Hand-over after the visit to the electronics plant

The customer moves totes between assembly lines by hand cart. They want a low mobile robot with a powered roller conveyor on top. It drives to a station, takes a tote in sideways, drives on and hands it out on either side. We expect 200 a year.

Fixed by the site:
- Tote 600 x 400 mm, its long side along the robot's travel. Full, it weighs 100 kg, and the contents may lie 80 mm off centre lengthwise.
- Station rollers have their tops 475 mm above the floor. The gap to the robot is 20 to 40 mm.
- Chargers are 48 V.
- The floor is level painted concrete with hollows up to 10 mm deep under a machine's length.

What they need:
- At most 750 wide, 900 long and 600 mm high, turning on the spot inside a 1.2 m circle.
- At most 180 kg empty, for their goods lift.
- At least 1.2 m/s with a full tote.
- One transfer in 8 s or less, with no chance of a tote rolling off on the way.
- An 8-hour shift on one charge. One person must be able to change the battery without a hoist.
- People walk in the same aisles: personnel detection to PL d under ISO 3691-4, an emergency stop within reach at both ends, and signals visible from every side.
- No static charge may build up.
- A dead robot must be pushed clear by hand.

Our shop is a sheet-metal and machining shop. Press tools and large steel moulds are out; a small or one-sided tool is acceptable. Two fitters with a hoist do the final assembly, so large units should be finished and tested at the bench first.

---

Axes: x across, y forward from the wheel axis, z above the floor. I budget 140 kg empty, so 240 kg with a tote.

**1. Turn about the middle**

The conveyor is 680 x 760 mm. With two driven wheels on its centre line, its corners sweep 2 x √(340² + 380²) = 1,020 mm. With the axle 250 mm behind the middle, the far corners would sweep 1,430 mm and break the 1.2 m limit. So the drive is differential, with a 480 mm track, 150 mm wheels and four swivel casters.

**2. Keep grip over hollows, empty or full**

Six wheels on a rigid frame would leave the drive wheels hanging in a hollow. Sprung wheels lose too: 600 N of braking at a friction of 0.6 needs 1,000 N on the wheels. Springs set for that leave only 370 N of the empty robot's 1,370 N on the casters.

I use a rocker on each side. The drive wheel sits 120 mm ahead of its pivot and the rear caster 160 mm behind. The front casters are fixed to the frame, 400 mm ahead of the pivot.
- Wheel share: 280/400 x 160/280 = 0.4 of a centred weight, empty or full.
- A swing of ±4° lets a wheel rise or sink 14 mm, against the 10 mm asked.
- Pivot load on a level floor, tote 80 mm aft: (140 x 280 + 100 x 360)/400 = 188 kg, or 0.92 kN a side. I double it to 1.9 kN for jolts.
- The steel caster tail carries the rear caster on a long lever: 755 N x 161 mm over 62 x 10²/6 mm³ gives about 120 MPa in S235, with the caster swung rearwards.
- The wheel stands outside its arm, so the outer pivot bush takes about 1.6 kN at rest, or 8 MPa on 20 x 10 mm.

**3. Size the drive**

Each wheel has a 48 V, 400 W servo motor and a 15:1 planetary reducer.

| Item | Needed | Available |
|---|---|---|
| Wheel torque at 1 m/s² | (240 + 47 N) x 0.075/2 = 10.8 N m | 1.27 x 15 x 0.9 = 17 N m |
| Reducer torque | 17 N m rated, 50 peak | 44 N m rated, 70 peak |
| Speed | 1.2 m/s | 191 rpm, 1.5 m/s |
| Braking force | as grip allows, 565 N | 2 x 1.5 x 15/0.075 = 600 N |

With the wheel loads at rest, that grip slows a full robot at 2.35 m/s² and stops it from 1.5 m/s in 0.48 m, plus reaction time. In a forward stop weight shifts off the drive wheels, so the true distance is longer and has to be tested.

The reducer shaft shouldn't carry the wheel. A hollow axle in two 6005 bearings does, and the reducer's keyed shaft only turns it. Brake and safety encoder sit on the motor's rear shaft. The two drives then leave 8 mm between them at the robot's middle, so the battery goes in front of them, the switchgear behind and the electronics above.

**4. Move 100 kg sideways**

Ten 50 mm rollers at a 65 mm pitch keep about six under the 400 mm tote. The last one's centre lies 47.5 mm inside the robot's edge, so across a 40 mm gap the tote bridges 88 mm to the station's edge. It crosses if the station's first roller lies within 200 - 88 = 112 mm of that edge, which the customer has to tell us. A motor in every roller would mean ten leads and ten drive cards. One motor roller, the fifth, drives its neighbours through ribbed belts. Drag of 30 N and 60 N to accelerate need 90 x 0.025 = 2.3 N m, and it gives 3.

Guides 616 mm apart leave 8 mm on each side of the tote, and their flared ends lead it in.

**5. Close the open sides**

A roller brake holds a tote only by friction. A fixed lip would block the transfer. So a 6 mm stainless stop rises 15 mm above the rollers on each side, and sinks 25 mm to lie 10 mm below them. A stepper with a self-locking 2 mm lead screw gives 90 N for a slide of about 3 kg.

A full tote that fails to slow brings 0.5 x 100 x 0.3² = 4.5 J. I size for 2 kN, which corresponds to 4.5 mm of linear give. If one rod took it all, 2,000 N x 104.5 mm over 781 mm³ makes 268 MPa, so the rods are hardened shafting. But such a rod bends only 0.5 mm, so the blow exceeds 2 kN unless the tote gives the rest. A rubber facing for the stop has to be sized; the model has none yet. Milled towers and tie bars lead the blow to the frame, past the thin tray.

Light beams over the stops' outer faces must be clear before a stop rises. The robot moves only with both stops up.

**6. See people, and be seen**

Two 270° safety scanners on diagonal corners look out through a slot at 200 mm height. Bumpers wrap both ends. Each end has two stop buttons: the one in the end shell is 140 mm above the floor, too low for a standing person, so a second one stands on top of the conveyor's end wall. Each corner has a light. The conveyor's overhang hides these from a standing person nearer than about 3 m to a long side, so each conveyor side panel has a flush light of 100 x 20 mm as well. The safety encoders report speed and direction, from which the safety controller picks the scanner fields.

**7. Last a shift, and come apart**

Standing takes 79 W, driving half the time adds 34 W and transfers 2 W: 115 W x 8 h = 0.9 kWh. The pack holds 48 V x 24 Ah = 1.15 kWh. It weighs 13.2 kg and slides out through the front after four hatch screws and two retainer screws.

A panel behind a window in the left side carries the lockable main breaker, the charge socket and a socket for the brake release, fed by a reserve battery on the floor plate. A release button in the panel would be 104 mm above the floor, and nobody should crouch beside rolling wheels to hold it. So the release is a hold-to-run hand switch on a coiled lead that stretches to 1.5 m; led round the rear corner, it needs about 1 m from the socket to the middle of the rear wall's top. One is to come with each robot and hang at the charger; the model has only its socket.

**8. Cables**

Motor leads hang in free bows from clips on a bar near the pivots, so the swing doesn't pull on them. Each end shell gathers its leads into one looped trunk, and draws off 250 mm while still plugged in. The conveyor has one blind-mate plug, which closes as the module sinks onto its dowels. It has ten poles: two for power, four for the board's supply and bus, and four for the two channels of the upper stop buttons.

**Making, at 200 a year**
- Frame, S235: laser-cut plate and sawn bar, welded; tabs locate the side walls. Most threads are cut after welding, so that heat doesn't move them.
- Shells, rails and panels, DC01: laser-cut, bent and powder coated. Large corner radii are rolled.
- Drive arms and guide towers, 6061: milled. Axles, carriers, hubs and bosses: turned.
- Upper cover, ABS: vacuum formed on a one-sided tool, then routed.
- Tyres, TPU: moulded onto their hubs in a small tool.
- Bought: motors, reducers, brakes, encoders, bearings, casters, rollers, belts, battery, scanners, drives and switchgear.

**Assembly**
1. Weld, tap and coat the frame.
2. Fit bosses on the pivot shaft, then tighten them, so that the shaft lines them up. Fit the switchgear.
3. Build the drive units at the bench and slide them on. Add tails and casters.
4. Fit scanners, service panel and battery, then the loaded electronics shelf.
5. Fit bumpers, end shells and side shells.
6. Hang lights and cover under the top plate, and bolt it down.
7. Build the load stops on the deck tray, lower it onto its dowels and screw it down.
8. Close the roller bed at the bench, lower it onto twelve studs, then fit the panels with their lights and the wall covers with their stop buttons.

Bench tests for these units still have to be written.

For a roller or belt, take off the front wall cover, unplug its stop button, and take off the front guide with its guard. Press the roller's sprung shaft in and swing that end up.

**Check**

| Target | Verdict |
|---|---|
| 750 x 900 x 600 mm | met: 684 over screw heads x 800 over bumpers x 577 over the upper stop buttons (540 + 37) |
| 1.2 m turning circle | met: 1.02 m |
| 180 kg empty | to be tested: budget 140, the sum of pieces is nearer 159. The load sums above have to be redone with that: the pivots then bear 201 kg, not 188 |
| 100 kg, 80 mm off centre | to be tested: the sums above cover caster tails, pivot bushes and stop rods, not every piece, and tipping is open; both have to be worked out, tipping with the height of the contents, still to come from the customer |
| 475 mm height, tote size | met: 450 + 50/2 = 475 mm; 616 mm between guides for 600, 644 between stops for 400 |
| 1.2 m/s | met: 1.5 |
| Transfer in 8 s | to be tested: 1.25 s down, 1.2 s at 0.3 m/s, 2 s creeping at 0.1 m/s, 1.25 s up, 5.7 s in all |
| Tote retained | to be tested with the 4.5 J blow, once the stop's facing is sized |
| 8 h at 48 V | to be tested: 0.9 of 1.15 kWh if it drives half the shift; driving without a pause would take 1.18, so we must ask how much they drive, and near that fit a larger pack |
| 10 mm hollows | met with both sides in the hollow: 14; to be tested with one side in it, as a front caster may then lift and take load off that side's drive wheel |
| Battery change by one person | to be worked out: 13.2 kg is under the 25 kg of ISO 11228-1, but that is for an ideal lift, and the pack starts 67 mm above the floor; it may need a trolley |
| PL d, ISO 3691-4 | missed while turning: the turning speed has to be worked out, as said below; the rest is to be tested as a system |
| Stop within reach at both ends | not yet: the upper buttons are 540 + 37 = 577 mm above the floor, and ISO 13850 recommends at least 600; they must rise 23 mm, all that the robot's height limit leaves |
| Signals visible from every side | met in line of sight: from 0.3 m beside the robot, an eye 1.6 m up sees the side light 1.22 m below it at 14°, as a strip of 100 x 5 mm. Its brightness at that angle is to be tested |
| Static | to be tested: antistatic casters and a ground strap. Both need a floor that conducts, so the paint's resistance to earth has to be measured, and the cover needs an antistatic ABS |
| Pushed by hand | to be tested: one person stands and pushes, with the release's hand switch held |

Weak spots to mend:
- The pivot is the body's rear tipping line. I estimate that the front casters lift at about 3.0 m/s² in a reverse stop with the load aft, close to what the brakes can give. About 16 of the 140 kg lie in the rockers, so by 124 kg x 120/240 some 60 kg on the rear wall could rear the empty body up. So the safety controller holds reverse to 0.3 m/s, which can lift the centre of mass only 0.3²/(2 x 9.81) m = 5 mm. The arms' buffers still have to be sized and tested to catch the body at 4° with someone sitting on that wall.
- The conveyor overhangs the base by 65 mm a side, beyond the bumpers. In a turn its corners rely on the scanners, which see only at 200 mm height. The scanner fields for turning cover the whole circle that the conveyor sweeps. Inside the 1.2 m circle they can reach only 600 - 510 = 90 mm past the corners, so the turning speed has to be worked out from that, less the scanners' error, and a touch at that speed tested for someone who leans in above their plane.

The model that follows has no buffers sized for that, no turning speed and no facing on its load stops, and its upper stop buttons are 23 mm too low. All four guard people, so all four hold up its release.

design.py (build123d, millimetres) builds the pieces and their assembly, and ends with product, the parts list, where each made piece names the folder of its shop programs. Its other words: bodies: what moves as one, the first standing still; joins: how the copies of a body hold; joints: a tree, each at 0 in the pose drawn; stops: copies that meet at the end of a range; couples: gears, screws, belts and cables; rolls: how it runs on the floor; cables: drawn only; order: each copy with the way it comes from, and how far; show: about six seconds of the product at work; along: threaded on before the wire is fixed; carries: the load of its use; yearly: how many are made in a year; spec: the ratings, loads, sizes and flows of such a product; drives: what moves each axis; tools: tool points with their payload. Part 1 of 5:

FILE: design.py
"""Factory logistics robot: a differential-drive base with a cross-transfer roller conveyor. x across, y along the travel, display at the rear."""

import itertools
import math
from functools import cache

from build123d import *


# ---- Outside
BASE_W, BASE_L, BASE_R = 550, 760, 65
CLEARANCE = 25
SHELL_T, SHELL_TOP, SKIRT_TOP = 2, 185, 66
SEAM_Y, SEAM = 175, 0.5  # where end shells and side shells meet
BUMPER_H, BUMPER_DEEP, BUMPER_Z, BUMPER_END = 28, 20, 52, 200
COVER_Z, COVER_TOP, COVER_T, COVER_EDGE = 221, 269, 3, 7
COVER_DRAFT = 3  # degrees
LIGHT_TOP, LIGHT_H, LIGHT_TIP_H, LIGHT_T = 259, 18, 10, 5  # each light is a wide band round the corner with a narrow tip
LIGHT_FROM_X, LIGHT_STEP_X, LIGHT_TO_Y = 106, 178, 290
WINDOW_END_R = 20  # the light windows run out on the cutter's radius
DISPLAY_W, DISPLAY_H, DISPLAY_Z = 150, 85, 134
CONTROL_Z, STOP_BUTTON_X, RESET_X, SOCKET_X, POWER_Z = 140, 180, -191, -160, 243
BUTTON_HOLE = 22.3  # IEC 60947-5-1 panel hole
TOP_W, TOP_L, HEIGHT = 680, 760, 540
TRAY_Z, TRAY_H, TRAY_T = 270, 65, 2
PANEL_Z, BED_Z = TRAY_Z + TRAY_H + SEAM, TRAY_Z + TRAY_T
PANEL_T, PANEL_TOP, COUPLER_Z, COUPLER_HOLE = 1.5, 412, 380, 20
ROCKER_X, ROCKER_Z, ROCKER_CUT = 194, 360, (11.2, 30.2)
ROLLERS, ROLLER_PITCH, ROLLER_D, ROLLER_Z = 10, 65, 50, 450
BED_L = 680  # between the rails
GUIDE_W, GUIDE_OUT, GUIDE_TOP, GUIDE_LOW, GUIDE_T = 670, 32, 505, 478, 1.5  # a tote 600 x 400 (ISO 3394) lies crosswise, with 8 of play a side
FLARE_X, FLARE = 312, 25  # where the guides begin to open, and by how many degrees
FINGER_W, FINGER_LOW, FINGER_R = 12, 456, 8
STOP_X, STOP_L, STOP_TOP, STOP_T, STOP_BEND_R = 322, 340, 490, 6, 9
UPPER_STOP_X, UPPER_STOP_Y, STOP_HEAD_TOP, NUT_NOTCH = 242, 362, 37, (32, 347)  # stop buttons on the end walls; the rail's lip is notched round their nuts
SIDE_LIGHT, SIDE_LIGHT_WINDOW, SIDE_LIGHT_Y, SIDE_LIGHT_HOLES = (120, 28), (100, 20), 110, 110
DECK_SCREW_X, NECK_SCREW_Z = 130, 195

CLEAR = {3: 3.4, 4: 4.5, 5: 5.5, 6: 6.6, 8: 9}  # clearance holes
PITCH = {3: 0.5, 4: 0.7, 5: 0.8, 6: 1, 8: 1.25}
CLINCH_HOLE, CLINCH_SHANK, STANDOFF_HOLE = 5.4, 0.9, 4.2  # for M4 clinch nuts and M3 clinch standoffs
LEAD_IN = 0.5

# ---- Frame
FLOOR_T, WALL_T, WALL_X, WING_T, WING_Y, WING_END = 4, 6, 130, 4, 205, 155
FLOOR_TOP, WALL_OUT = CLEARANCE + FLOOR_T, WALL_X + WALL_T
DECK_Z = SHELL_TOP - SHELL_T
NECK_Y, NECK_T, TOP_PLATE_T = 274, 4, 6
FRAME_TOP = TRAY_Z - TOP_PLATE_T
TAB_L, TAB_Y, TAB_PLAY = 30, 165, 0.2
ARCH_W, ARCH_TOP = 120, 124
WALL_WINDOW, WALL_WINDOW_AT, WING_WINDOW, WING_WINDOW_AT = (70, 60), (150, 75), (84, 40), (200, 106)
LEAD_WINDOW, LEAD_WINDOW_AT = (90, 30), (-85, 163)
NOTCH_X, NOTCH_L, WELL_D = 180, 144, 140
POST, POST_L = 25, 60
POST_X, POST_Y = WALL_X - POST / 2, NECK_Y - NECK_T - POST / 2
BEAM_W, BEAM_T, BEAM_Y, BEAM_TOP, BEAM_HOLE_X = 30, 8, 222, 184, 105
CASTER_SHELF_T, CASTER_SHELF_X, CASTER_SHELF_Y = 8, (120, 264), 346
BUFFER_SHELF_T, BUFFER_SHELF_X, BUFFER_SHELF_Y = 6, 215, (66, 130)
SHELL_SCREW_Z = (46, 106, 166)
END_SCREW_Y, SIDE_SCREW_Y = SEAM_Y + 12, SEAM_Y - 13
BRACKET_W, BRACKET_H, BRACKET_DEEP, BRACKET_HOLE, BRACKET_Y, SKIRT_BRACKET_X = 30, 25, 30, 20, 60, 95
MODULE_X, DOWEL_D, DOWEL_L = 3 * ROLLER_PITCH, 8, 30  # the module's screws lie under gaps between rollers; its dowels enter before its plug
COVER_POSTS = [(sx * x, sy * y) for x, y in ((235, 180), (70, 335)) for sx in (-1, 1) for sy in (-1, 1)]
LAMP_AT, LAMP_TURN, LAMP_BRACKET_W, LAMP_HOLES, LAMP_FOOT_HOLES, LAMP_FOOT_IN = (190, 335), 25, 80, 60, 40, 22
LIGHT_BOARD, LIGHT_BOARD_Z, BOARD_T, BOARD_R, BOARD_LIFT = (120, 24), 249, 1.6, 2, 6
SPEAKER_AT, ANTENNA_AT = (-205, -70), (245, 85)
STRAP_Y, STRAP_W, STRAP_T, STRAP_SCREW_Z = 85, 20, 2, 44
CAMERA_SIZE, CAMERA_Z, CAMERA_HOLES, CAMERA_WINDOW = (42, 40, 46), 100, 24, (96, 66)  # from that height it reads 120 x 80 of floor
STAY, STAY_T, STAY_TOP, STAY_X = 32, 4, 6, 135
DECK_INSET, DECK_NOTCH, DECK_SEAM_Y = SHELL_T + 0.3, 76, 260
LACING_W, LACING_T, LACING_Y, LACING_Z, P_CLIP_T, P_CLIP_LEG = 20, 4, -90, 134, 1.2, 8
CAMERA_Y = LACING_Y + LACING_T + CAMERA_SIZE[1] / 2
ARM_LEADS = {"motor": (7, 96), "encoder": (5, 54), "speed": (5, 34), "brake": (4, 74)}  # diameter, and the x of its clip

# ---- Casters and scanners
CASTER_X, CASTER_Y, CASTER_H, CASTER_D, CASTER_TRAIL, CASTER_HOLES, CASTER_PLATE_T = 190, 280, 100, 75, 22, (72, 56), 4
CASTER_PLATE, SHELF_TOP = (92, 76), CASTER_H + CASTER_SHELF_T
SCANNER_X, SCANNER_Y, SCANNER_Z, SCAN_PLANE = 218, 300, 132, 200
SCANNER_W, SCANNER_H, SCANNER_BODY_H, SCANNER_HEAD = 80, 86, 46, 70  # the compact class of PL d scanners
SCANNER_TURN = 135  # each scanner's blind quarter looks into the robot, so that it sees along one end and one side
SCANNER_HOLES, SCANNER_HOLE_Z, SCANNER_THREAD = 34, 24, 8
RISER_T, RISER_Z, RISER_H, RISER_NOSE, RISER_END_X, RISER_HOLE_X = 4, 133, 48, 25, 139, 152
RISER_SCREWS_APART, RISER_DOWELS_APART, RISER_DOWEL, RISER_DOWEL_HOLE = 14, 36, 4, 4.1

# ---- Drive units; lengths along the axle count from the middle of the robot
WHEEL_D, WHEEL_W, TRACK, RIM_D, CUP_D = 150, 45, 480, 136, 120
AXLE_Z, WHEEL_IN = WHEEL_D / 2, TRACK / 2 - WHEEL_W / 2
WHEEL_OUT = WHEEL_IN + WHEEL_W
# Each arm is a rocker between its drive wheel and the rear caster: the wheels bear two fifths of the weight, empty or loaded
PIVOT_Y, PIVOT_D, PIVOT_PLAY, PIVOT_END, SWING = -120, 20, 0.04, 231, 4
ARM_X, ARM_T, ARM_HUB_R, ARM_WEB = 188, 25, 46, 6
ARM_MIDDLE, ARM_OUT = ARM_X + ARM_T / 2, ARM_X + ARM_T
TOE_Y, TOE_END, TOE_H, TOE_FILLET = 85, 100, 22, 25
HEEL_END, HEEL_H, HEEL_FILLET, HEEL_THREAD = -151, 2 * (CASTER_H - AXLE_Z), 10, 18
TAIL_T, TAIL_NOSE_Y, TAIL_WAIST_X, TAIL_SCREW_Y = 10, -52, 165, (-141, -64)
BUSH_OD, BUSH_L, BUSH_FLANGE, BUSH_FLANGE_T = 23, 10, 30, 1.5
BOSS_PILOT, BOSS_FLANGE, BOSS_FLANGE_T, BOSS_D, BOSS_PCD, BOSS_SET = 32, 60, 8, 34, 48, 32
BOSS_L = ARM_X - BUSH_FLANGE_T - WALL_X
COLLAR_X = ARM_OUT + BUSH_FLANGE_T + 0.2  # set with a feeler gauge
RATIO, REDUCER_L, REDUCER_PILOT, REDUCER_PCD, SHAFT_D = 15, 73, 40, 52, 14
REDUCER_SHAFT_L, REDUCER_KEY_L, SHAFT_PLAY = 35, 25, 0.02  # the 60 frame of planetary reducers
MOTOR_L, MOTOR_SIZE, MOTOR_PCD, MOTOR_FLANGE_T, BRAKE_L, BRAKE_PCD, ENCODER_L, ENCODER_HOLES = 66, 60, 70, 8, 29, 48, 13, 30
MOTOR_X = ARM_X - REDUCER_L
BRAKE_X = MOTOR_X - MOTOR_L
ENCODER_X = BRAKE_X - BRAKE_L
CARRIER_X, CARRIER_PILOT, CARRIER_FLANGE, CARRIER_FLANGE_T, CARRIER_D, CARRIER_PCD, CARRIER_END = 200, 64, 88, 6, 58, 76, 239
CARRIER_THREAD = 16
JOURNAL, BEARING_OD, BEARING_W, BEARING_X = 25, 47, 12, 206  # 6005
BEARING_END, JOURNAL_TIGHT = BEARING_X + 2 * BEARING_W, 0.01  # k5, as the inner ring turns under the load
SEAL_OD, SEAL_W = 40, 7
AXLE_X, AXLE_HEAD, SHOULDER_X, HUB_BORE, AXLE_END = ARM_X + ARM_WEB, 30, 240, 20, 262
SUPPORT_D, SUPPORT_T = 28, 2  # DIN 988: a hard ring spreads the clamp force over the soft hub
HUB_X = SHOULDER_X + SUPPORT_T
SOCKET_DEEP, SOCKET_KEY, SOCKET_KEY_TO, SOCKET_KEYWAY, AXLE_THREAD = 31, 5, 9.3, (3, 24), 18
RELIEF_D, RELIEF_W = 19, 6  # the keyway runs out into a recess at each end
KEY_W, KEY_L, KEY_X, KEY_SEAT, KEYWAY_TO = 6, 18, 252, 3.5, 12.8  # DIN 6885
HUB_HOLE, HUB_HOLES, END_WASHER_D, END_WASHER_T, SUNK_HEAD = 24, 6, 32, 6, 17.9  # ISO 10642, M8
# DIN 471 and 472 circlips: thickness, groove diameter, groove width
CLIPS = {25: (1.2, 23.9, 1.3), 47: (1.75, 49.5, 1.85)}
BUFFER_D, BUFFER_H, BUFFER_STUD = 20, 20, 6
BUFFER_SHELF_Z = 2 * AXLE_Z - FLOOR_TOP

# ---- Supply and electronics
BATTERY_W, BATTERY_L, BATTERY_H, BATTERY_Y = 208, 300, 100, 42
BATTERY_PLUG, BATTERY_PLUG_L, BATTERY_PLUG_Z, BATTERY_SOCKET_L, BATTERY_SOCKET_HOLES = (40, 20), 22, 82, 26, 68
POLES, POLE_D, POLE_IN = (-6, 6), 6, 12
FUNNEL, FUNNEL_L, FLOAT, FLOAT_BUSH_D, FLOAT_BUSH_H = 3, 5, 1.5, 6, 4.3  # a blind socket's mouth is so much wider a side, and it can shift so far
BEARER, BEARER_L, BEARER_Y, CRADLE_T, CRADLE_H, CRADLE_END, BACK_STOP_H = 35, 190, (62, 300), 3, 28, 372, 108
CRADLE_Z = FLOOR_TOP + BEARER
BATTERY_Z, BATTERY_END = CRADLE_Z + CRADLE_T, BATTERY_Y + BATTERY_L
RETAINER_W, RETAINER_H, RETAINER_HOLES, RETAINER_Y = 160, 32, 120, 360
HATCH_W, HATCH_Z, HATCH_OPEN_W, HATCH_OPEN_TOP = 260, (67, 178), 216, 171
HATCH_SCREWS = [(x, z) for x in (-120, 120) for z in (82, 146)]
CONTACT_X, CONTACT_Z, PAD, PAD_T, PAD_HOLES = 178, (98, 152), (50, 20), 5, 26
BLOCK, BLOCK_T, NOSE, NOSE_H, BLOCK_HOLES = (58, 52), 12, (54, 24), 4, 40
RESERVE_SIZE, RESERVE_AT = (60, 80, 26), (-190, 165)
SERVICE_Y, SERVICE_W, SERVICE_T, SERVICE_TOP, SERVICE_FOOT, SERVICE_HOLES, SERVICE_HOLE_IN = 116, 74, 3, 181, 28, 44, 19
SERVICE_WINDOW, SERVICE_WINDOW_Z, BREAKER_Z, RELEASE_Z, CHARGE_SOCKET_Z = (64, 128), 110, 152, 104, 66
BREAKER_SIZE, BREAKER_CUT, BREAKER_HOLES, BREAKER_POLES, BREAKER_POLE_L = (64, 38, 47), (34, 32), (52, 19), (48, 19), 16
HARNESS_X, HARNESS_Z, HARNESS_BACK, HARNESS_FLANGE_T, HARNESS_NOSE, HARNESS_NOSE_L, HARNESS_PLUG_L = 234, 146, 18, 3, 20, 13, 40
SPLITTER_SIZE, SPLITTER_Y, SPLITTER_PORTS, SPLITTER_PORT_Z, SPLITTER_TRUNK_Z, DECK_CLIP_Y, SHELL_LEAD = (24, 40, 24), 326, (5, 8), 12, 16, 336, 5
DISPLAY_STUDS = [(x, z) for x in (-92, 92) for z in (-35, 35)]
STOP_CUP_D, STOP_CUP_FLANGE, STOP_CUP_L, STOP_CUP_BORE, STOP_CUP_FLOOR, STOP_CUP_THREAD = 50, 58, 22, 45, 3, (2.5, 13)
BUMPER_SCREW_X, BUMPER_SCREW_Y, BUMPER_LEAD_X = 150, 260, 60
DIN_H, DIN_DEEP = 7.5, 80  # EN 60715 rail, 35 wide
POWER_RAIL_Y, POWER_RAIL_L, CONTROL_RAIL_Y, CONTROL_RAIL_L, DIN_SCREW_IN = -195, 252, -295, 236, 7
SHELF_W, SHELF_L, SHELF_T, SHELF_LIP = 256, 480, 3, 22
UNIT_Z, UNIT_FOOT_T, UNIT_FOOT = BEAM_TOP + SHELF_T, 3, 10
SERVO_SIZE, COMPUTER_SIZE, ROUTER_SIZE, IMU_SIZE = (80, 110, 32), (86, 150, 44), (80, 100, 26), (36, 30, 14)
SERVOS_AT, COMPUTER_AT, ROUTER_AT, IMU_AT = [(-76, -70), (-76, 70)], (75, 90), (76, -70), (0, 0)
CABLE_WAY, CABLE_WAY_AT, SHELF_VENT, SHELF_VENT_AT, SLOT_R = (54, 104), (0, -85), (44, 90), (0, 150), 15
DUCT_W, DUCT_T, WALL_DUCT, WALL_DUCT_AT, DECK_DUCT, DECK_DUCT_Y = 40, 1.2, (20, 280), (110, 142), (40, 140), 250
INTERFACE_BOARD, INTERFACE_AT, CONVEYOR_BOARD, BOARD_HOLE, BOARD_HOLE_IN = (130, 84), (0, -187), (160, 90), 3.2, 5
BOARD_POST_L, BULKHEAD_Y, BULKHEAD_D, BULKHEAD_NOSE, BULKHEAD_L, MODULE_SOCKET_H, MODULE_SOCKET_HOLES = 10, 305, 25, 23, 23, 24, 60
PLUG_KEY_W, PLUG_KEY_H = 4, 2  # a key clocks the module's plug in the tray, and a groove in its socket

# ---- Conveyor inside
RAIL_T, RAIL_W, RAIL_FOOT, RAIL_LIP, RAIL_END_Z = 2, 666, 34, 12, (342, 528)
# Wall covers and side panels stand clear of the rails. Each is screwed tight at one end, on short M4 standoffs; the other end floats on shoulder screws
SEAT_D, SEAT_L, SHOULDER_D, WALL_SHOULDER_L, PANEL_SHOULDER_L = 7.1, 3, 5, 4, 5
WALL_GAP, PANEL_GAP = SEAT_L - RAIL_T, SEAT_L - PANEL_T
RAIL_Y, RAIL_OUT, RAIL_TOP = BED_L / 2, TOP_W / 2 - PANEL_T - WALL_GAP, HEIGHT - PANEL_T - WALL_GAP
RAIL_STUD_X, RAIL_STUD_Y, RAIL_STUD_HOLE = (-290, -75, 75, 290), 362, 8
BRACE_X, BRACE_FOOT, BRACE_TIP_Y, BRACE_TIP_H, BRACE_TOP, BRACE_TOP_W = 304, 30, 226, 20, 410, 12
BRACE_STUD_X, BRACE_STUD_Y, BRACE_TAB_Z = 326, 240, (305, 375)  # a socket reaches the nut from above, outside the last roller
WALL_SCREW_Y, WALL_SCREW_Z = 360, (365, 485)
PANEL_SCREW_X, PANEL_SCREW_Z, PANEL_FLANGE, PANEL_LIP, PANEL_RETURN, WALL_RETURN = 322, (355, 392), 30, 9, 16, 10
GUIDE_SCREW_X, GUIDE_SCREW_Z = (-280, -100, 100, 280), 492
GUARD_Z, GUARD_LOW, GUARD_TOP, GUARD_GAP = 482, 416, 500, 2
GUSSET_Z, GUSSET_T = 488, 3
# The tote slows to a creep at the middle beam and halts between the next two, 120 short of either stop. An edge beam runs over each stop's outer face
HALT_X, EDGE_X, BEAM_Z, EYE_D, EYE_HOLES, EYE_L, EYE_W, EYE_T = 215, STOP_X + STOP_T, 516, 6, 25, 34, 11, 11
BEAM_X = (-EDGE_X, -HALT_X, 0, HALT_X, EDGE_X)
GROMMET_HOLE, GROMMET_Z, FRONT_GROMMETS, REAR_GROMMETS = 25, 305, (-230, 0, 230), (-230,)
CARD_SIZE, CARD_AT, CONVEYOR_BOARD_AT = (60, 100, 20), (-165, 375), (170, 390)
COUPLER_HOLES, COUPLER_T = 34, 9
HEX, HEX_PLAY, SHAFT_NOSE, DRIVEN = 11, 0.3, 10, 4  # 11 mm hexagon shaft; the fifth roller holds the motor
END_GAP, END_PLAY, HEAD_L = 2, 0.5, 25
TORQUE_PLATE, TORQUE_PLATE_T, TORQUE_HOLES, TORQUE_PLAY, MOTOR_ROLLER_HOLE = (56, 24), 5, 40, 0.05, 16
PULLEY_D, RIB_PITCH, RIB_DEEP, RIB_ROOT, RIB_ANGLE, GROOVES, RIBS, BELT_BACK = 43, 2.34, 2, 0.4, 40, 9, 3, 1.5  # ISO 9982 PJ
FIRST_GROOVE = 4.5  # from the head's outer end
LIFT, LIFT_X, STOP_FOOT_Z, STOP_FOOT_IN = 25, 296, 403, 276
ROD_D, ROD_L, ROD_Y, ROD_THREAD = PIVOT_D - PIVOT_PLAY, 99, 120, 18
FLOATING_ROD_D = PIVOT_D - 0.6  # one rod guides; the other may stand half a degree out of line, and bears only under a blow
TOWER_W, TOWER_FOOT_T, TOWER_IN, TOWER_FILLET, TOWER_STUD_X, TOWER_WELL_D = 44, 20, 181, 10, 245, 35
TOWER_H, TOWER_WELL = STOP_FOOT_Z - LIFT - BUSH_FLANGE_T - BED_Z, STOP_FOOT_Z - ROD_L + BUSH_FLANGE_T - BED_Z
TIE_L, TIE_W, TIE_T = 520, 40, 20
STAND_W, STAND_L, STAND_TOP, STAND_T, STAND_FOOT, STAND_STUD_Y = 50, 100, 318, 4, 28, 69
STEPPER_HOLES, STEPPER_PILOT, NUT_PCD, NUT_BARREL, LEAD = 31, 22, 16, 10.2, 2  # NEMA 17, Tr8 x 2
HOME_Y, HOME_L, SWITCH_GAP, UP_SWITCH_Z = 33, 68, 1, 300  # one switch sees the lowered foot, the other the raised rod's washer
ROLLER_X = [ROLLER_PITCH * (k - (ROLLERS - 1) / 2) for k in range(ROLLERS)]
IDLER_X = ROLLER_X[:DRIVEN] + ROLLER_X[DRIVEN + 1:]

CUT = Mode.SUBTRACT
UP, DOWN, RIGHT, LEFT, FRONT, REAR = (0, 0, 1), (0, 0, -1), (1, 0, 0), (-1, 0, 0), (0, 1, 0), (0, -1, 0)
SIDES = (-1, 1)
HAND_NAMES, CORNER_NAMES = ("left", "right"), ("rear left", "rear right", "front left", "front right")


# ---------------------------------------------------------------- Features

def block(x, y, z, mode=Mode.ADD):
    """A box between two x, two y and two z."""
    with Locations((sum(x) / 2, sum(y) / 2, sum(z) / 2)):
        Box(abs(x[1] - x[0]), abs(y[1] - y[0]), abs(z[1] - z[0]), mode=mode)


def rounds(d, z, spots=((0, 0),), plane=Plane.XY, mode=Mode.ADD):
    """Round bosses between two heights over a plane."""
    with Locations(*[plane.location * Pos(u, v, sum(z) / 2) for u, v in spots]):
        Cylinder(d / 2, abs(z[1] - z[0]), mode=mode)


def holes(d, spots=((0, 0),), z=(-1000, 1000), plane=Plane.XY):
    rounds(d, z, spots, plane, CUT)


def pad(w, l, z, r=0, at=(0, 0), plane=Plane.XY, mode=Mode.ADD):
    """A rectangle with rounded corners, extruded between two heights over a plane."""
    with BuildSketch() as outline:
        with Locations(at):
            if r >= min(w, l) / 2:
                SlotOverall(max(w, l), min(w, l), rotation=90 * (l > w))
            else:
                RectangleRounded(w, l, r) if r else Rectangle(w, l)
    extrude(plane.offset(z[0]) * outline.sketch, amount=z[1] - z[0], mode=mode)


def hexagon(across, z, spots=((0, 0),), plane=Plane.XY, mode=Mode.ADD):
    with BuildSketch() as outline:
        with Locations(*spots):
            RegularPolygon(across / 2, 6, major_radius=False)
    extrude(plane.offset(z[0]) * outline.sketch, amount=z[1] - z[0], mode=mode)


def fold(corners, t, plane, span, r=None):
    """Sheet of thickness t along the corners of its middle line, with bends of inner radius r, extruded over span."""
    r, line = r or t, [Vector(*c) for c in corners]
    left = [Vector(0, 0, 1).cross(b - a).normalized() * (t / 2) for a, b in zip(line, line[1:])]
    shifts = [left[0], *((a + b) / (1 + math.cos(math.radians(a.get_angle(b)))) for a, b in zip(left, left[1:])), left[-1]]
    with BuildSketch() as section:
        with BuildLine():
            Polyline(*(p + s for p, s in zip(line, shifts)), *[p - s for p, s in zip(line, shifts)][::-1], close=True)
        make_face()
        for corner, shift, a, b in zip(line[1:], shifts[1:], left, left[1:]):
            inward = shift * math.copysign(1, a.cross(b).Z)
            fillet(section.vertices().sort_by_distance(corner + inward)[0], r)
            fillet(section.vertices().sort_by_distance(corner - inward)[0], r + t)
    extrude(plane.offset(span[0]) * section.sketch, amount=span[1] - span[0], dir=plane.z_dir)


def half_section(*corners):
    """The sketch of a turned piece from corners (diameter, z) or (diameter, z, chamfer)."""
    line, points = [Vector(c[0] / 2, c[1]) for c in corners], []
    for k, corner in enumerate(corners):
        near = (line[k - 1], line[(k + 1) % len(line)])
        points += [line[k] + (n - line[k]).normalized() * corner[2] for n in near] if len(corner) > 2 else [line[k]]
    with BuildSketch(Plane.XZ) as section:
        with BuildLine():
            Polyline(*points, close=True)
        make_face()
    return section.sketch


def ring(bore, d, z, mode=Mode.ADD):
    revolve(half_section((bore, z[0]), (d, z[0]), (d, z[1]), (bore, z[1])), Axis.Z, mode=mode)


def circle_of(d, count, start=0, about=(0, 0)):
    turns = [math.radians(start + 360 * k / count) for k in range(count)]
    return [(about[0] + d / 2 * math.cos(a), about[1] + d / 2 * math.sin(a)) for a in turns]


def corners_of(w, l, about=(0, 0)):
    return [(about[0] + sx * w / 2, about[1] + sy * l / 2) for sy in SIDES for sx in SIDES]


def both(half):
    return (-half, half)


def facing(point, way, x_dir=None):
    """The place at a point whose z axis looks along way."""
    return Plane(point, x_dir or (FRONT if way[0] else RIGHT), way).location


def unit_holes(size, about=(0, 0)):
    return corners_of(size[0] - 2 * UNIT_FOOT, size[1] + UNIT_FOOT, about)


def foot_holes(size):
    return [(0, y) for y in both((size[1] + UNIT_FOOT) / 2)]


def board_holes(size, about=(0, 0)):
    return corners_of(size[0] - 2 * BOARD_HOLE_IN, size[1] - 2 * BOARD_HOLE_IN, about)


def in_row(count, pitch):
    return [pitch * (k - (count - 1) / 2) for k in range(count)]


def spots_of(places):
    return [(at.position.X, at.position.Y) for at in places]


# ---------------------------------------------------------------- Places

TURNED = Rot(0, 0, 180)
ENDS = [Location(), TURNED]  # as modelled, and turned about the robot's middle
HANDS = [TURNED, Location()]  # left and right, of what is modelled on the right
QUARTERS = [(sx, sy) for sy in SIDES for sx in SIDES]
# Pieces modelled in the front right quarter, z from 0 to high, go into the other quarters turned or turned over
quarters = lambda z, high: [Pos(0, 0, z) * TURNED, Pos(0, 0, z + high) * Rot(180, 0, 0), Pos(0, 0, z + high) * Rot(0, 180, 0), Pos(0, 0, z)]
DRIVES = [facing((0, 0, AXLE_Z), way) for way in (LEFT, RIGHT)]
PIVOTS = [at * Pos(PIVOT_Y, 0, 0) for at in DRIVES]
TOES = [Pos(side * ARM_MIDDLE, TOE_Y) for side in SIDES]
TAILS = [Pos(0, 0, CASTER_H + TAIL_T) * Rot(0, 180, 0), Pos(0, 0, CASTER_H)]
CASTERS = [Pos(sx * CASTER_X, sy * CASTER_Y, CASTER_H) for sx, sy in QUARTERS]
SCANNER = Pos(SCANNER_X, SCANNER_Y, SCANNER_Z) * Rot(0, 0, SCANNER_TURN)
SCANNER_SIDE = SCANNER * facing((-SCANNER_W / 2, 0, SCANNER_HOLE_Z), LEFT)
SCANNER_SPOTS, SCANNER_PLUGS, SCANNER_PLUG_Y = [(u, 0) for u in both(SCANNER_HOLES / 2)], [(x, 18) for x in both(11)], SCANNER_W / 2 + 14
RISER_FACES = [at * facing((RISER_HOLE_X, WING_Y, RISER_Z + RISER_H / 2), FRONT, UP) for at in HANDS]
RESERVE = Pos(*RESERVE_AT, FLOOR_TOP) * Rot(0, 0, 90)
STAYS = [at * facing((x - STAY_T / 2, SHELL_T + 0.5 - BASE_L / 2, FLOOR_TOP), RIGHT) for at in ENDS for x in both(STAY_X)]
P_CLIPS = {lead: [facing((side * x, LACING_Y, LACING_Z), REAR, (side, 0, 0)) for side in SIDES] for lead, (_, x) in ARM_LEADS.items()}
clip_foot = lambda at, d: at * Pos(P_CLIP_LEG + d / 2, 0)
P_CLIP_FEET = [clip_foot(at, ARM_LEADS[lead][0]) for lead, places in P_CLIPS.items() for at in places]
DECK_CLIPS = [at * facing((0, -DECK_CLIP_Y, DECK_Z), DOWN, FRONT) for at in ENDS]
NECK_CLIP = facing((P_CLIP_LEG + SHELL_LEAD / 2, NECK_T - NECK_Y, NECK_SCREW_Z), FRONT, LEFT)
SPLITTERS = [at * facing((HARNESS_X, -SPLITTER_Y, DECK_Z), DOWN) for at in ENDS]
HARNESSES = [at * facing((HARNESS_X, -WING_Y, HARNESS_Z), REAR) for at in ENDS]
DECK_STUDS = [at for splitter, clip in zip(SPLITTERS, DECK_CLIPS) for at in (*(splitter * Pos(*spot) for spot in foot_holes(SPLITTER_SIZE)), clip_foot(clip, SHELL_LEAD))]
BATTERY_SOCKET = facing((0, BATTERY_Y - CRADLE_T, BATTERY_Z + BATTERY_PLUG_Z), REAR)
MODULE_SOCKET, MODULE_SOCKET_SPOTS = facing((0, BULKHEAD_Y, FRAME_TOP), DOWN), [(x, 0) for x in both(MODULE_SOCKET_HOLES / 2)]
LAMPS = [Pos(sx * LAMP_AT[0], sy * LAMP_AT[1], FRAME_TOP) * Rot(0, 0, 90 + 90 * sy - sx * sy * LAMP_TURN) for sx, sy in QUARTERS]
LAMP_FOOT = [Pos(x, LAMP_FOOT_IN) for x in both(LAMP_FOOT_HOLES / 2)]
LIGHT_BOARDS = [at * facing((0, -BOARD_LIFT + SHELL_T, LIGHT_BOARD_Z - FRAME_TOP), REAR) for at in LAMPS]
BRACKETS = [*(at * Pos(x, SHELL_T - BASE_L / 2, DECK_Z) for at in ENDS for x in both(DECK_SCREW_X)),
            *(at * Pos(BASE_W / 2 - SHELL_T, y, DECK_Z) * Rot(0, 0, 90) for at in HANDS for y in both(BRACKET_Y))]
SKIRT_BRACKETS = [at * Pos(x, SHELL_T - BASE_L / 2, FLOOR_TOP) * Rot(0, 180, 0) for at in ENDS for x in both(SKIRT_BRACKET_X)]
rear_face = lambda x, z: facing((x, -BASE_L / 2, z), REAR)
front_face = lambda x, z: facing((x, BASE_L / 2, z), FRONT)
DISPLAY = rear_face(0, DISPLAY_Z) * Pos(0, 0, -SHELL_T)
STOP_CUPS = [at * rear_face(STOP_BUTTON_X, CONTROL_Z) for at in ENDS]
STOP_BUTTONS = [at * Pos(0, 0, STOP_CUP_FLOOR - STOP_CUP_L) for at in STOP_CUPS]
RESET, SOCKET = rear_face(RESET_X, CONTROL_Z), rear_face(SOCKET_X, CONTROL_Z)
SERVICE = facing((SHELL_T + SEAM - BASE_W / 2, SERVICE_Y, 0), LEFT, REAR)
BREAKER, RELEASE, CHARGE_SOCKET = (SERVICE * Pos(0, z) for z in (BREAKER_Z, RELEASE_Z, CHARGE_SOCKET_Z))
SERVICE_FEET = [SERVICE * facing((x, FLOOR_TOP, -SERVICE_HOLE_IN), FRONT) for x in both(SERVICE_HOLES / 2)]
cover_in = lambda z: (COVER_TOP - z) * math.tan(math.radians(COVER_DRAFT))
POWER = Pos(0, cover_in(POWER_Z), 0) * rear_face(0, POWER_Z) * Rot(COVER_DRAFT, 0, 0)
CONTACTS = [front_face(CONTACT_X, z) * Pos(0, 0, -SHELL_T) for z in CONTACT_Z]
ROLLER_PLACES = [facing((x, -RAIL_Y, ROLLER_Z), FRONT) for x in ROLLER_X]
IDLERS = [at for k, at in enumerate(ROLLER_PLACES) if k != DRIVEN]
RAIL_BACK = RAIL_Y + RAIL_T
CARD = facing((CARD_AT[0], RAIL_BACK, CARD_AT[1]), FRONT, UP)
CONVEYOR_BOARD_FOOT = facing((CONVEYOR_BOARD_AT[0], RAIL_Y, CONVEYOR_BOARD_AT[1]), FRONT, LEFT)
CONVEYOR, INTERFACE = CONVEYOR_BOARD_FOOT * Pos(0, 0, BOARD_LIFT), Pos(*INTERFACE_AT, BEAM_TOP + BOARD_POST_L)
TORQUE, TORQUE_SPOTS = facing((ROLLER_X[DRIVEN], RAIL_BACK, ROLLER_Z), FRONT), [(x, 0) for x in both(TORQUE_HOLES / 2)]
STANDS = [at * Pos(LIFT_X, 0, 0) for at in HANDS]
TOWERS = [at * Pos(0, y, BED_Z) for at in STANDS for y in both(ROD_Y)]
TOWER_SCREW, TOWER_STUD, STAND_STUDS = (MODULE_X - LIFT_X, 0), (TOWER_STUD_X - LIFT_X, 0), [(0, y) for y in both(STAND_STUD_Y)]
MODULE_SPOTS, TOWER_STUDS = (spots_of(at * Pos(*spot) for at in TOWERS) for spot in (TOWER_SCREW, TOWER_STUD))
DOWEL_SPOTS = [(x, 0) for x in both(MODULE_X)]
COUPLERS = [at * facing((TOP_W / 2 - PANEL_T, 0, COUPLER_Z), RIGHT) for at in HANDS]
SIDE_LIGHTS = [at * Pos(SIDE_LIGHT_Y, 0, 0) for at in COUPLERS]
UPPER_STOPS = [at * facing((UPPER_STOP_X, UPPER_STOP_Y, HEIGHT), UP) for at in ENDS]  # front and rear
sockets = lambda y, pitch, *names: {name: (x, y) for name, x in zip(names, in_row(len(names), pitch))}
RETAINER_SPOTS, SOCKET_SPOTS = [(x, RETAINER_Y) for x in both(RETAINER_HOLES / 2)], [(x, 0) for x in both(BATTERY_SOCKET_HOLES / 2)]
CONVEYOR_HOLES = [*board_holes(CONVEYOR_BOARD), (0, -12)]
LIGHT_SOCKET = (51, -5)  # on the board's back, beside its bracket
INTERFACE_SOCKETS = {**sockets(-33, 18, "rear left light", "power button", "supply", "safety", "charge", "rear right light"),
                     **sockets(33, 15, "front left light", "left brake", "battery", "conveyor", "right brake", "computer", "front right light"), "release": (-57, 5)}
CONVEYOR_SOCKETS = {**sockets(-36, 15, "right coupler", "right home", "right stepper", "rocker", "supply", "bus", "left stepper", "left home", "left coupler"),
                    **sockets(36, 17, "right up", "right edge", "right eye", "middle eye", "left eye", "left edge", "card", "left up"),
                    "front stop": (-72, 14), "rear stop": (72, 14)}
UNITS = [*((at, SERVO_SIZE) for at in SERVOS_AT), (COMPUTER_AT, COMPUTER_SIZE), (ROUTER_AT, ROUTER_SIZE)]
UNIT_HOLES = [*(spot for at, size in UNITS for spot in unit_holes(size, at)), *((IMU_AT[0] + x, IMU_AT[1] + y) for x, y in foot_holes(IMU_SIZE))]
DIN_SCREWS = [(x, y) for y, length in ((POWER_RAIL_Y, POWER_RAIL_L), (CONTROL_RAIL_Y, CONTROL_RAIL_L)) for x in both(length / 2 - DIN_SCREW_IN)]
TRAY_STUDS = [*((x, y) for y in both(RAIL_STUD_Y) for x in RAIL_STUD_X), *corners_of(2 * BRACE_STUD_X, 2 * BRACE_STUD_Y),
              *spots_of(at * Pos(*spot) for at in STANDS for spot in STAND_STUDS)]


# ---------------------------------------------------------------- Frame

@cache
def make_floor_plate():
    inset, through = SHELL_T + 0.5, (-1, FLOOR_T + 1)
    with BuildPart() as plate:
        pad(BASE_W - 2 * inset, BASE_L - 2 * inset, (0, FLOOR_T), BASE_R - inset)
        for side in SIDES:
            pad(BASE_W - 2 * NOTCH_X, NOTCH_L, through, 10, (side * BASE_W / 2, 0), mode=CUT)  # drive wheels
        holes(WELL_D, spots_of(CASTERS))
        for spot in corners_of(2 * WALL_X + WALL_T, 2 * TAB_Y):  # the side walls' tabs
            pad(WALL_T + TAB_PLAY, TAB_L + TAB_PLAY, through, at=spot, mode=CUT)
        pad(5, STRAP_W + 4, through, at=(WALL_OUT + 2, STRAP_Y), mode=CUT)
        pad(*CAMERA_WINDOW, through, 8, (0, CAMERA_Y), mode=CUT)
        holes(CLEAR[4], spots_of(at * Pos(0, BRACKET_HOLE) for at in SKIRT_BRACKETS) + spots_of(SERVICE_FEET))
        holes(4, DIN_SCREWS + spots_of(RESERVE * Pos(*spot) for spot in foot_holes(RESERVE_SIZE)))
        holes(6, spots_of(TOES))
    return plate.part


@cache
def make_side_wall():
    """Lies flat: x along the robot, y its height over the ground."""
    through = (-1, WALL_T + 1)
    with BuildPart() as wall:
        block(both(WING_Y), (FLOOR_TOP, SHELF_TOP), (0, WALL_T))
        block(both(NECK_Y), (SHELF_TOP, FRAME_TOP), (0, WALL_T))
        for x in both(TAB_Y):
            pad(TAB_L, FLOOR_T, (0, WALL_T), at=(x, FLOOR_TOP - FLOOR_T / 2 + 0.5))
        pad(ARCH_W, 2 * ARCH_TOP, through, 25, mode=CUT)  # the reducer swings in here
        pad(60, 36, through, 10, (0, FRAME_TOP), mode=CUT)  # leads to speaker and antennas
        pad(*WALL_WINDOW, through, 15, WALL_WINDOW_AT, mode=CUT)
        pad(*LEAD_WINDOW, through, SLOT_R, LEAD_WINDOW_AT, mode=CUT)  # leads to service panel and harness sockets
        holes(BOSS_PILOT + 0.2, [(PIVOT_Y, AXLE_Z)])
        holes(6, circle_of(BOSS_PCD, 4, 45, (PIVOT_Y, AXLE_Z)))
        holes(4, [(STRAP_Y, STRAP_SCREW_Z)])
    return wall.part


WING_SCREWS, WING_DOWELS = ([(RISER_HOLE_X, RISER_Z + RISER_H / 2 - FLOOR_TOP + z) for z in both(apart / 2)] for apart in (RISER_SCREWS_APART, RISER_DOWELS_APART))


def wing():
    """A bulkhead from the side wall to the shells, which screw to its flange. The holes in its web take a scanner's bracket or, turned over, a harness socket."""
    x, y = BASE_W / 2 - SHELL_T - WING_T / 2, WING_Y - WING_T / 2
    with BuildPart() as bulkhead:
        fold([(WALL_OUT, y), (x, y), (x, WING_END)], WING_T, Plane.XY, (0, DECK_Z - FLOOR_TOP))
        holes(4, [(y, z - FLOOR_TOP) for y in (END_SCREW_Y, SIDE_SCREW_Y) for z in SHELL_SCREW_Z], plane=Plane.YZ)
        holes(5, WING_SCREWS, plane=Plane.XZ)
        holes(RISER_DOWEL, WING_DOWELS, plane=Plane.XZ)
        holes(BULKHEAD_D + 0.4, [(HARNESS_X, DECK_Z - HARNESS_Z)], plane=Plane.XZ)
    return bulkhead.part


@cache
def make_wing():
    return wing()


@cache
def make_rear_wing():
    """The caster tail swings in its window."""
    with BuildPart() as bulkhead:
        add(wing())
        pad(*WING_WINDOW, (-WING_Y - 1, 0), 6, (WING_WINDOW_AT[0], WING_WINDOW_AT[1] - FLOOR_TOP), Plane.XZ, CUT)
    return bulkhead.part


@cache
def make_caster_shelf():
    with BuildPart() as shelf:
        block(CASTER_SHELF_X, (WING_Y, CASTER_SHELF_Y), (0, CASTER_SHELF_T))
        fillet(shelf.edges().filter_by(Axis.Z).group_by(Axis.Y)[-1], 16)
        holes(8, corners_of(*CASTER_HOLES, (CASTER_X, CASTER_Y)))
    return shelf.part


@cache
def make_neck_plate():
    high = FRAME_TOP - DECK_Z
    with BuildPart() as plate:
        block(both(WALL_X), (0, high), (0, NECK_T))
        pad(70, 64, (-1, NECK_T + 1), 10, (0, high), mode=CUT)  # leads to the lights
        for k, side in itertools.product(range(2, 8), SIDES):  # vents
            pad(6, 24, (-1, NECK_T + 1), 3, (side * 14 * k, 21), mode=CUT)
        holes(CLEAR[4], [(0, NECK_SCREW_Z - DECK_Z)])
    return plate.part


@cache
def make_cross_beam():
    with BuildPart() as beam:
        pad(2 * WALL_X, BEAM_W, (0, BEAM_T))
        holes(5, [(x, 0) for x in both(BEAM_HOLE_X)])
    return beam.part


@cache
def make_bumper_stay():
    """Backs the skirt, so that a knock on the bumper goes into the floor plate."""
    with BuildPart() as stay:
        with BuildSketch():
            Polygon((0, 0), (STAY, 0), (STAY, STAY_TOP), (STAY_TOP, STAY), (0, STAY), align=None)
        extrude(amount=STAY_T)
    return stay.part


LACING_HOLES, CAMERA_SPOTS = [(x, 0) for x, _ in spots_of(P_CLIP_FEET)], [(x, 0) for x in both(CAMERA_HOLES / 2)]


@cache
def make_lacing_bar():
    """Carries the floor camera; the leads of the swinging drives are clipped to it."""
    with BuildPart() as bar:
        pad(2 * WALL_X, LACING_W, (0, LACING_T))
        holes(4, LACING_HOLES)
        holes(CLEAR[4], CAMERA_SPOTS)
    return bar.part


POST_THREAD = 16


@cache
def make_corner_post():
    with BuildPart() as post:
        pad(POST, POST, (-POST_L, 0))
        holes(8, z=(-POST_THREAD, 0))
        tap_drill(8, POST_THREAD)
    return post.part


def tap_drill(d, deep, place=Location()):
    """The core hole under a blind thread, three pitches deeper, with the drill's point."""
    core, floor = core_of(d), -deep - 3 * PITCH[d]
    with BuildPart() as hole:
        revolve(half_section((0, 0), (core, 0), (core, floor), (0, floor - 0.3 * core)), Axis.Z)
    add(place * hole.part, mode=CUT)


def core_of(d):
    return round(d - PITCH[d] + 0.001, 1)


@cache
def make_buffer_shelf():
    with BuildPart() as shelf:
        block((WALL_OUT, BUFFER_SHELF_X), BUFFER_SHELF_Y, (0, BUFFER_SHELF_T))
        fillet(shelf.edges().filter_by(Axis.Z).group_by(Axis.X)[-1], 12)
        holes(6, [(ARM_MIDDLE, TOE_Y)])
    return shelf.part


@cache
def make_bearer():
    with BuildPart() as tube:
        pad(BEARER, BEARER, both(BEARER_L / 2), 4, plane=Plane.YZ)
        pad(BEARER - 4, BEARER - 4, both(BEARER_L), 2, plane=Plane.YZ, mode=CUT)
    return tube.part


@cache
def make_battery_tray():
    t, x = CRADLE_T, BATTERY_W / 2 + 1 + CRADLE_T / 2
    with BuildPart() as tray:
        fold([(-x, CRADLE_H), (-x, t / 2), (x, t / 2), (x, CRADLE_H)], t, Plane.XZ, (-CRADLE_END, -BATTERY_Y - t))
        fold([(BATTERY_Y + 10, t / 2), (BATTERY_Y - t / 2, t / 2), (BATTERY_Y - t / 2, BACK_STOP_H)], t, Plane.YZ, both(RETAINER_W / 2))  # back stop
        pad(*(side + 2 * FUNNEL + 2 for side in BATTERY_PLUG), (-BATTERY_Y - 1, 0), 2, (0, t + BATTERY_PLUG_Z), Plane.XZ, CUT)
        holes(4, [(x, t + BATTERY_PLUG_Z) for x, _ in SOCKET_SPOTS], plane=Plane.XZ)
        holes(CLINCH_HOLE, RETAINER_SPOTS)
    return tray.part


@cache
def make_battery_retainer():
    t = CRADLE_T
    with BuildPart() as angle:
        fold([(t / 2, RETAINER_H), (t / 2, t / 2), (CRADLE_END - BATTERY_END, t / 2)], t, Plane.YZ, both(RETAINER_W / 2))
        for x, y in RETAINER_SPOTS:  # slots, to set it hard against the battery
            pad(CLEAR[4], CLEAR[4] + 3, (-1, t + 1), CLEAR[4], (x, y - BATTERY_END), mode=CUT)
    return angle.part


@cache
def make_top_plate():
    with BuildPart() as plate:
        pad(BASE_W - 10, BASE_L - 10, (0, TOP_PLATE_T), BASE_R - 5)
        pad(230, 480, (-1, TOP_PLATE_T + 1), 25, mode=CUT)  # every unit on the shelf comes out this way
        for spot in corners_of(390, 490):
            pad(100, 80, (-1, TOP_PLATE_T + 1), 25, spot, mode=CUT)
        holes(CLEAR[8], corners_of(2 * POST_X, 2 * POST_Y))
        holes(8, MODULE_SPOTS)
        holes(DOWEL_D, DOWEL_SPOTS)
        holes(BULKHEAD_D + 13, [(0, BULKHEAD_Y)])  # round the nut of the module's plug
        holes(4, COVER_POSTS + spots_of(at * foot for at in LAMPS for foot in LAMP_FOOT) + [(x, BULKHEAD_Y) for x, _ in MODULE_SOCKET_SPOTS])
    return plate.part


@cache
def make_electronics_shelf():
    t, x = SHELF_T, SHELF_W / 2 - SHELF_T / 2
    with BuildPart() as shelf:
        fold([(-x, SHELF_LIP), (-x, t / 2), (x, t / 2), (x, SHELF_LIP)], t, Plane.XZ, both(SHELF_L / 2), r=4)
        pad(*CABLE_WAY, (-1, t + 1), SLOT_R, CABLE_WAY_AT, mode=CUT)
        pad(*SHELF_VENT, (-1, t + 1), SLOT_R, SHELF_VENT_AT, mode=CUT)
        holes(CLEAR[5], corners_of(2 * BEAM_HOLE_X, 2 * BEAM_Y))
        holes(CLINCH_HOLE, UNIT_HOLES)
        holes(STANDOFF_HOLE, board_holes(INTERFACE_BOARD, INTERFACE_AT))
    return shelf.part


@cache
def make_static_strap():
    """Lies flat, with its screw at the origin; its end wipes the ground."""
    with BuildPart() as strap:
        pad(STRAP_W, STRAP_SCREW_Z + STRAP_W / 2, (0, STRAP_T), 3, (0, (STRAP_W / 2 - STRAP_SCREW_Z) / 2))
        holes(CLEAR[4])
    return strap.part


@cache
def make_scanner_bracket():
    """As it stands at the front right. It is dowelled to the wing, and draws off level with its scanner once the end shell is off."""
    t, side = RISER_T, Plane(Pos(0, 0, -RISER_Z) * SCANNER_SIDE)
    nose, y = side.from_local_coords((-RISER_NOSE, 0, t / 2)), WING_Y + t / 2
    knee = nose.X - (nose.Y - y) * side.x_dir.X / side.x_dir.Y
    with BuildPart() as riser:
        fold([(RISER_END_X, y), (knee, y), (nose.X, nose.Y)], t, Plane.XY, (0, RISER_H))
        holes(CLEAR[4], SCANNER_SPOTS, (-1, t + 1), side)
        for d, apart in ((CLEAR[5], RISER_SCREWS_APART), (RISER_DOWEL_HOLE, RISER_DOWELS_APART)):
            holes(d, [(RISER_HOLE_X, RISER_H / 2 + z) for z in both(apart / 2)], plane=Plane.XZ)
    return riser.part

@cache
def make_service_panel():
    """Holds main breaker, release socket and charge socket behind the left shell's window; y is the height over the ground."""
    t, low = SERVICE_T, FLOOR_TOP + SERVICE_T / 2
    with BuildPart() as panel:
        fold([(SERVICE_TOP, -t / 2), (low, -t / 2), (low, -SERVICE_FOOT)], t, Plane.YZ, both(SERVICE_W / 2))
        pad(*BREAKER_CUT, (-t - 1, 1), 2, (0, BREAKER_Z), mode=CUT)
        holes(CLEAR[3], corners_of(*BREAKER_HOLES, (0, BREAKER_Z)))
        holes(BUTTON_HOLE, [(0, RELEASE_Z), (0, CHARGE_SOCKET_Z)])
        holes(CLINCH_HOLE, [(x, -SERVICE_HOLE_IN) for x in both(SERVICE_HOLES / 2)], plane=Plane.XZ)
    return panel.part


# ---------------------------------------------------------------- Skin of the base

def end_band(z, screws):
    """Sheet round the rear end from seam to seam, with the holes in its legs."""
    x, y = BASE_W / 2 - SHELL_T / 2, BASE_L / 2 - SHELL_T / 2
    fold([(-x, -SEAM_Y), (-x, -y), (x, -y), (x, -SEAM_Y)], SHELL_T, Plane.XY, z, BASE_R - SHELL_T)
    holes(CLEAR[4], [(-END_SCREW_Y, z) for z in screws], plane=Plane.YZ)


END_FACE = (BASE_L / 2 - 10, BASE_L / 2 + 10)


@cache
def make_rear_shell():
    with BuildPart() as shell:
        end_band((SKIRT_TOP + SEAM, SHELL_TOP), SHELL_SCREW_Z[1:])
        pad(DISPLAY_W, DISPLAY_H, END_FACE, 2, (0, DISPLAY_Z), Plane.XZ, CUT)
        holes(4, [(x, DISPLAY_Z + z) for x, z in DISPLAY_STUDS], plane=Plane.XZ)  # flush clinch studs
        holes(STOP_CUP_D + 0.4, [(STOP_BUTTON_X, CONTROL_Z)], plane=Plane.XZ)
        holes(BUTTON_HOLE, [(RESET_X, CONTROL_Z), (SOCKET_X, CONTROL_Z)], plane=Plane.XZ)
    return shell.part


@cache
def make_front_shell():
    with BuildPart() as shell:
        end_band((SKIRT_TOP + SEAM, SHELL_TOP), SHELL_SCREW_Z[1:])
        pad(HATCH_OPEN_W, 2 * HATCH_OPEN_TOP, END_FACE, 4, plane=Plane.XZ, mode=CUT)
        holes(CLINCH_HOLE, HATCH_SCREWS, plane=Plane.XZ)
        holes(STOP_CUP_D + 0.4, [(STOP_BUTTON_X, CONTROL_Z)], plane=Plane.XZ)
        for z in CONTACT_Z:
            pad(NOSE[0] + 0.6, NOSE[1] + 0.6, END_FACE, NOSE[1], (-CONTACT_X, z), Plane.XZ, CUT)
            holes(CLEAR[4], [(-CONTACT_X, z + v) for v in both(BLOCK_HOLES / 2)], plane=Plane.XZ)
    return shell.part


@cache
def make_skirt():
    with BuildPart() as skirt:
        end_band((CLEARANCE, SKIRT_TOP), SHELL_SCREW_Z[:1])
        holes(CLEAR[4], [(x, BUMPER_Z) for x in both(BUMPER_SCREW_X)], plane=Plane.XZ)
        holes(CLEAR[4], [(-BUMPER_SCREW_Y, BUMPER_Z)], plane=Plane.YZ)
        holes(8, [(BUMPER_LEAD_X, BUMPER_Z)], plane=Plane.XZ)  # the bumper's lead
    return skirt.part


@cache
def make_side_shell():
    """Lies flat: x along the robot, y its height over the ground."""
    with BuildPart() as shell:
        block(both(SEAM_Y - SEAM), (CLEARANCE, SHELL_TOP), (0, SHELL_T))
        fillet(shell.edges().filter_by(Axis.Z), 1)
        holes(CLEAR[4], [(x, z) for x in both(SIDE_SCREW_Y) for z in SHELL_SCREW_Z[::2]])
    return shell.part


@cache
def make_service_shell():
    """The left side shell, with a window round the service panel."""
    with BuildPart() as shell:
        add(make_side_shell())
        pad(*SERVICE_WINDOW, (-1, SHELL_T + 1), 4, (-SERVICE_Y, SERVICE_WINDOW_Z), mode=CUT)
    return shell.part


@cache
def make_shell_bracket():
    t = SHELL_T
    with BuildPart() as angle:
        fold([(t / 2, -BRACKET_H), (t / 2, -t / 2), (BRACKET_DEEP, -t / 2)], t, Plane.YZ, both(BRACKET_W / 2))
        holes(CLINCH_HOLE, [(0, BRACKET_HOLE)])
    return angle.part


@cache
def make_hatch():
    with BuildPart() as hatch:
        pad(HATCH_W, HATCH_Z[1] - HATCH_Z[0], (0, SHELL_T), 6, (0, sum(HATCH_Z) / 2))
        holes(CLEAR[4], HATCH_SCREWS)
    return hatch.part


@cache
def make_deck_plate():
    """The rear end of the scanner slot's floor. It comes away with its shell, past the scanner."""
    through = (-1, SHELL_T + 1)
    with BuildPart() as deck:
        pad(BASE_W - 2 * DECK_INSET, BASE_L - 2 * DECK_INSET, (0, SHELL_T), BASE_R - DECK_INSET)
        block(both(BASE_W), (-DECK_SEAM_Y, BASE_L), through, CUT)
        block(both(WALL_OUT + 1), (-NECK_Y - 1, 0), through, CUT)
        pad(DECK_NOTCH, 2 * DECK_NOTCH, through, DECK_NOTCH, (-SCANNER_X, DECK_NOTCH / 2 - SCANNER_Y), mode=CUT)
        holes(CLEAR[4], spots_of(at * Pos(0, BRACKET_HOLE) for at in BRACKETS[:2]))
        holes(4, spots_of(DECK_STUDS[:3]))  # flush clinch studs for the shell's harness
    return deck.part


@cache
def make_deck_strip():
    """The right side of the scanner slot's floor. It comes away with the side shell."""
    with BuildPart() as strip:
        block((WALL_OUT + 1, BASE_W / 2 - DECK_INSET), both(DECK_SEAM_Y - SEAM), (0, SHELL_T))
        fillet(strip.edges().filter_by(Axis.Z), 1)
        holes(CLEAR[4], spots_of(at * Pos(0, BRACKET_HOLE) for at in BRACKETS[-2:]))
    return strip.part


def cover_body(wall):
    """The upper cover's outside, or the room inside it."""
    inset = wall / math.cos(math.radians(COVER_DRAFT))
    with BuildPart() as body:
        with BuildSketch(Plane.XY.offset(COVER_TOP)):
            RectangleRounded(BASE_W - 2 * inset, BASE_L - 2 * inset, BASE_R - inset)
        extrude(amount=COVER_TOP - COVER_Z - wall, dir=DOWN)
        draft([f for f in body.faces() if abs(f.normal_at().Z) < 0.5], Plane(origin=(0, 0, COVER_TOP), z_dir=DOWN), COVER_DRAFT)
        fillet(body.edges().group_by(Axis.Z)[0], COVER_EDGE - wall)
    return body.part


WINDOW_DEEP, WINDOW_PAST = 7, 8  # how far the window is cut in from the outline, and how far inside its ends the cutter stops
NECK_OPENING, SPEAKER_HOLE = (2 * WALL_OUT + 4, 2 * NECK_Y + 4, 5), 4
SPEAKER_HOLES = [SPEAKER_AT, *circle_of(16, 6, 0, SPEAKER_AT), *circle_of(32, 12, 0, SPEAKER_AT)]


WINDOW_BANDS = [(LIGHT_FROM_X, LIGHT_TOP - LIGHT_TIP_H), (LIGHT_STEP_X, LIGHT_TOP - LIGHT_H)]  # where each begins, and its lower edge


def window_path(sx, sy, start):
    """Start, the corner's two ends and the end of the line on which a light window's round ends are centred."""
    out = WINDOW_END_R - WINDOW_DEEP
    x, y = BASE_W / 2 + out, BASE_L / 2 + out
    corners = [(start + WINDOW_PAST, y), (BASE_W / 2 - BASE_R, y), (x, BASE_L / 2 - BASE_R), (x, LIGHT_TO_Y + WINDOW_PAST)]
    return [(sx * u, sy * v) for u, v in corners], BASE_R + out


@cache
def make_upper_cover():
    with BuildPart() as cover:
        add(cover_body(0))
        add(cover_body(COVER_T), mode=CUT)
        pad(*NECK_OPENING[:2], (COVER_Z - 1, COVER_TOP), NECK_OPENING[2], mode=CUT)
        for (sx, sy), (start, low) in itertools.product(QUARTERS, WINDOW_BANDS):  # light windows
            (a, b, c, d), radius = window_path(sx, sy, start)
            with BuildSketch(Plane.XY.offset(low)):
                with BuildLine():
                    Line(a, b)
                    RadiusArc(b, c, radius * sx * sy)
                    Line(c, d)
                    offset(amount=WINDOW_END_R)
                make_face()
            extrude(amount=LIGHT_TOP - low, dir=UP, mode=CUT)
        holes(CLEAR[4], COVER_POSTS)
        holes(SPEAKER_HOLE, SPEAKER_HOLES)
        holes(BUTTON_HOLE, z=both(8), plane=Plane(POWER))
    return cover.part


LENS_PLAY = 0.1


@cache
def make_light_lens():
    """As it sits at the front right; z counts from its window's top."""
    x, y = BASE_W / 2 - LIGHT_T / 2, BASE_L / 2 - LIGHT_T / 2
    with BuildPart() as lens:
        fold([(LIGHT_FROM_X, y), (x, y), (x, LIGHT_TO_Y)], LIGHT_T, Plane.XY, (LENS_PLAY - LIGHT_H, -LENS_PLAY), BASE_R - LIGHT_T)
        block((0, LIGHT_STEP_X), (0, BASE_L), (-LIGHT_H, LENS_PLAY - LIGHT_TIP_H), CUT)
        fillet(lens.edges().filter_by(Axis.Y).filter_by_position(Axis.X, 0, LIGHT_STEP_X + 1), 3)
    return lens.part


@cache
def make_mirrored_light_lens():
    with BuildPart() as lens:
        add(make_light_lens())
        mirror(about=Plane.YZ, mode=Mode.REPLACE)
    return lens.part
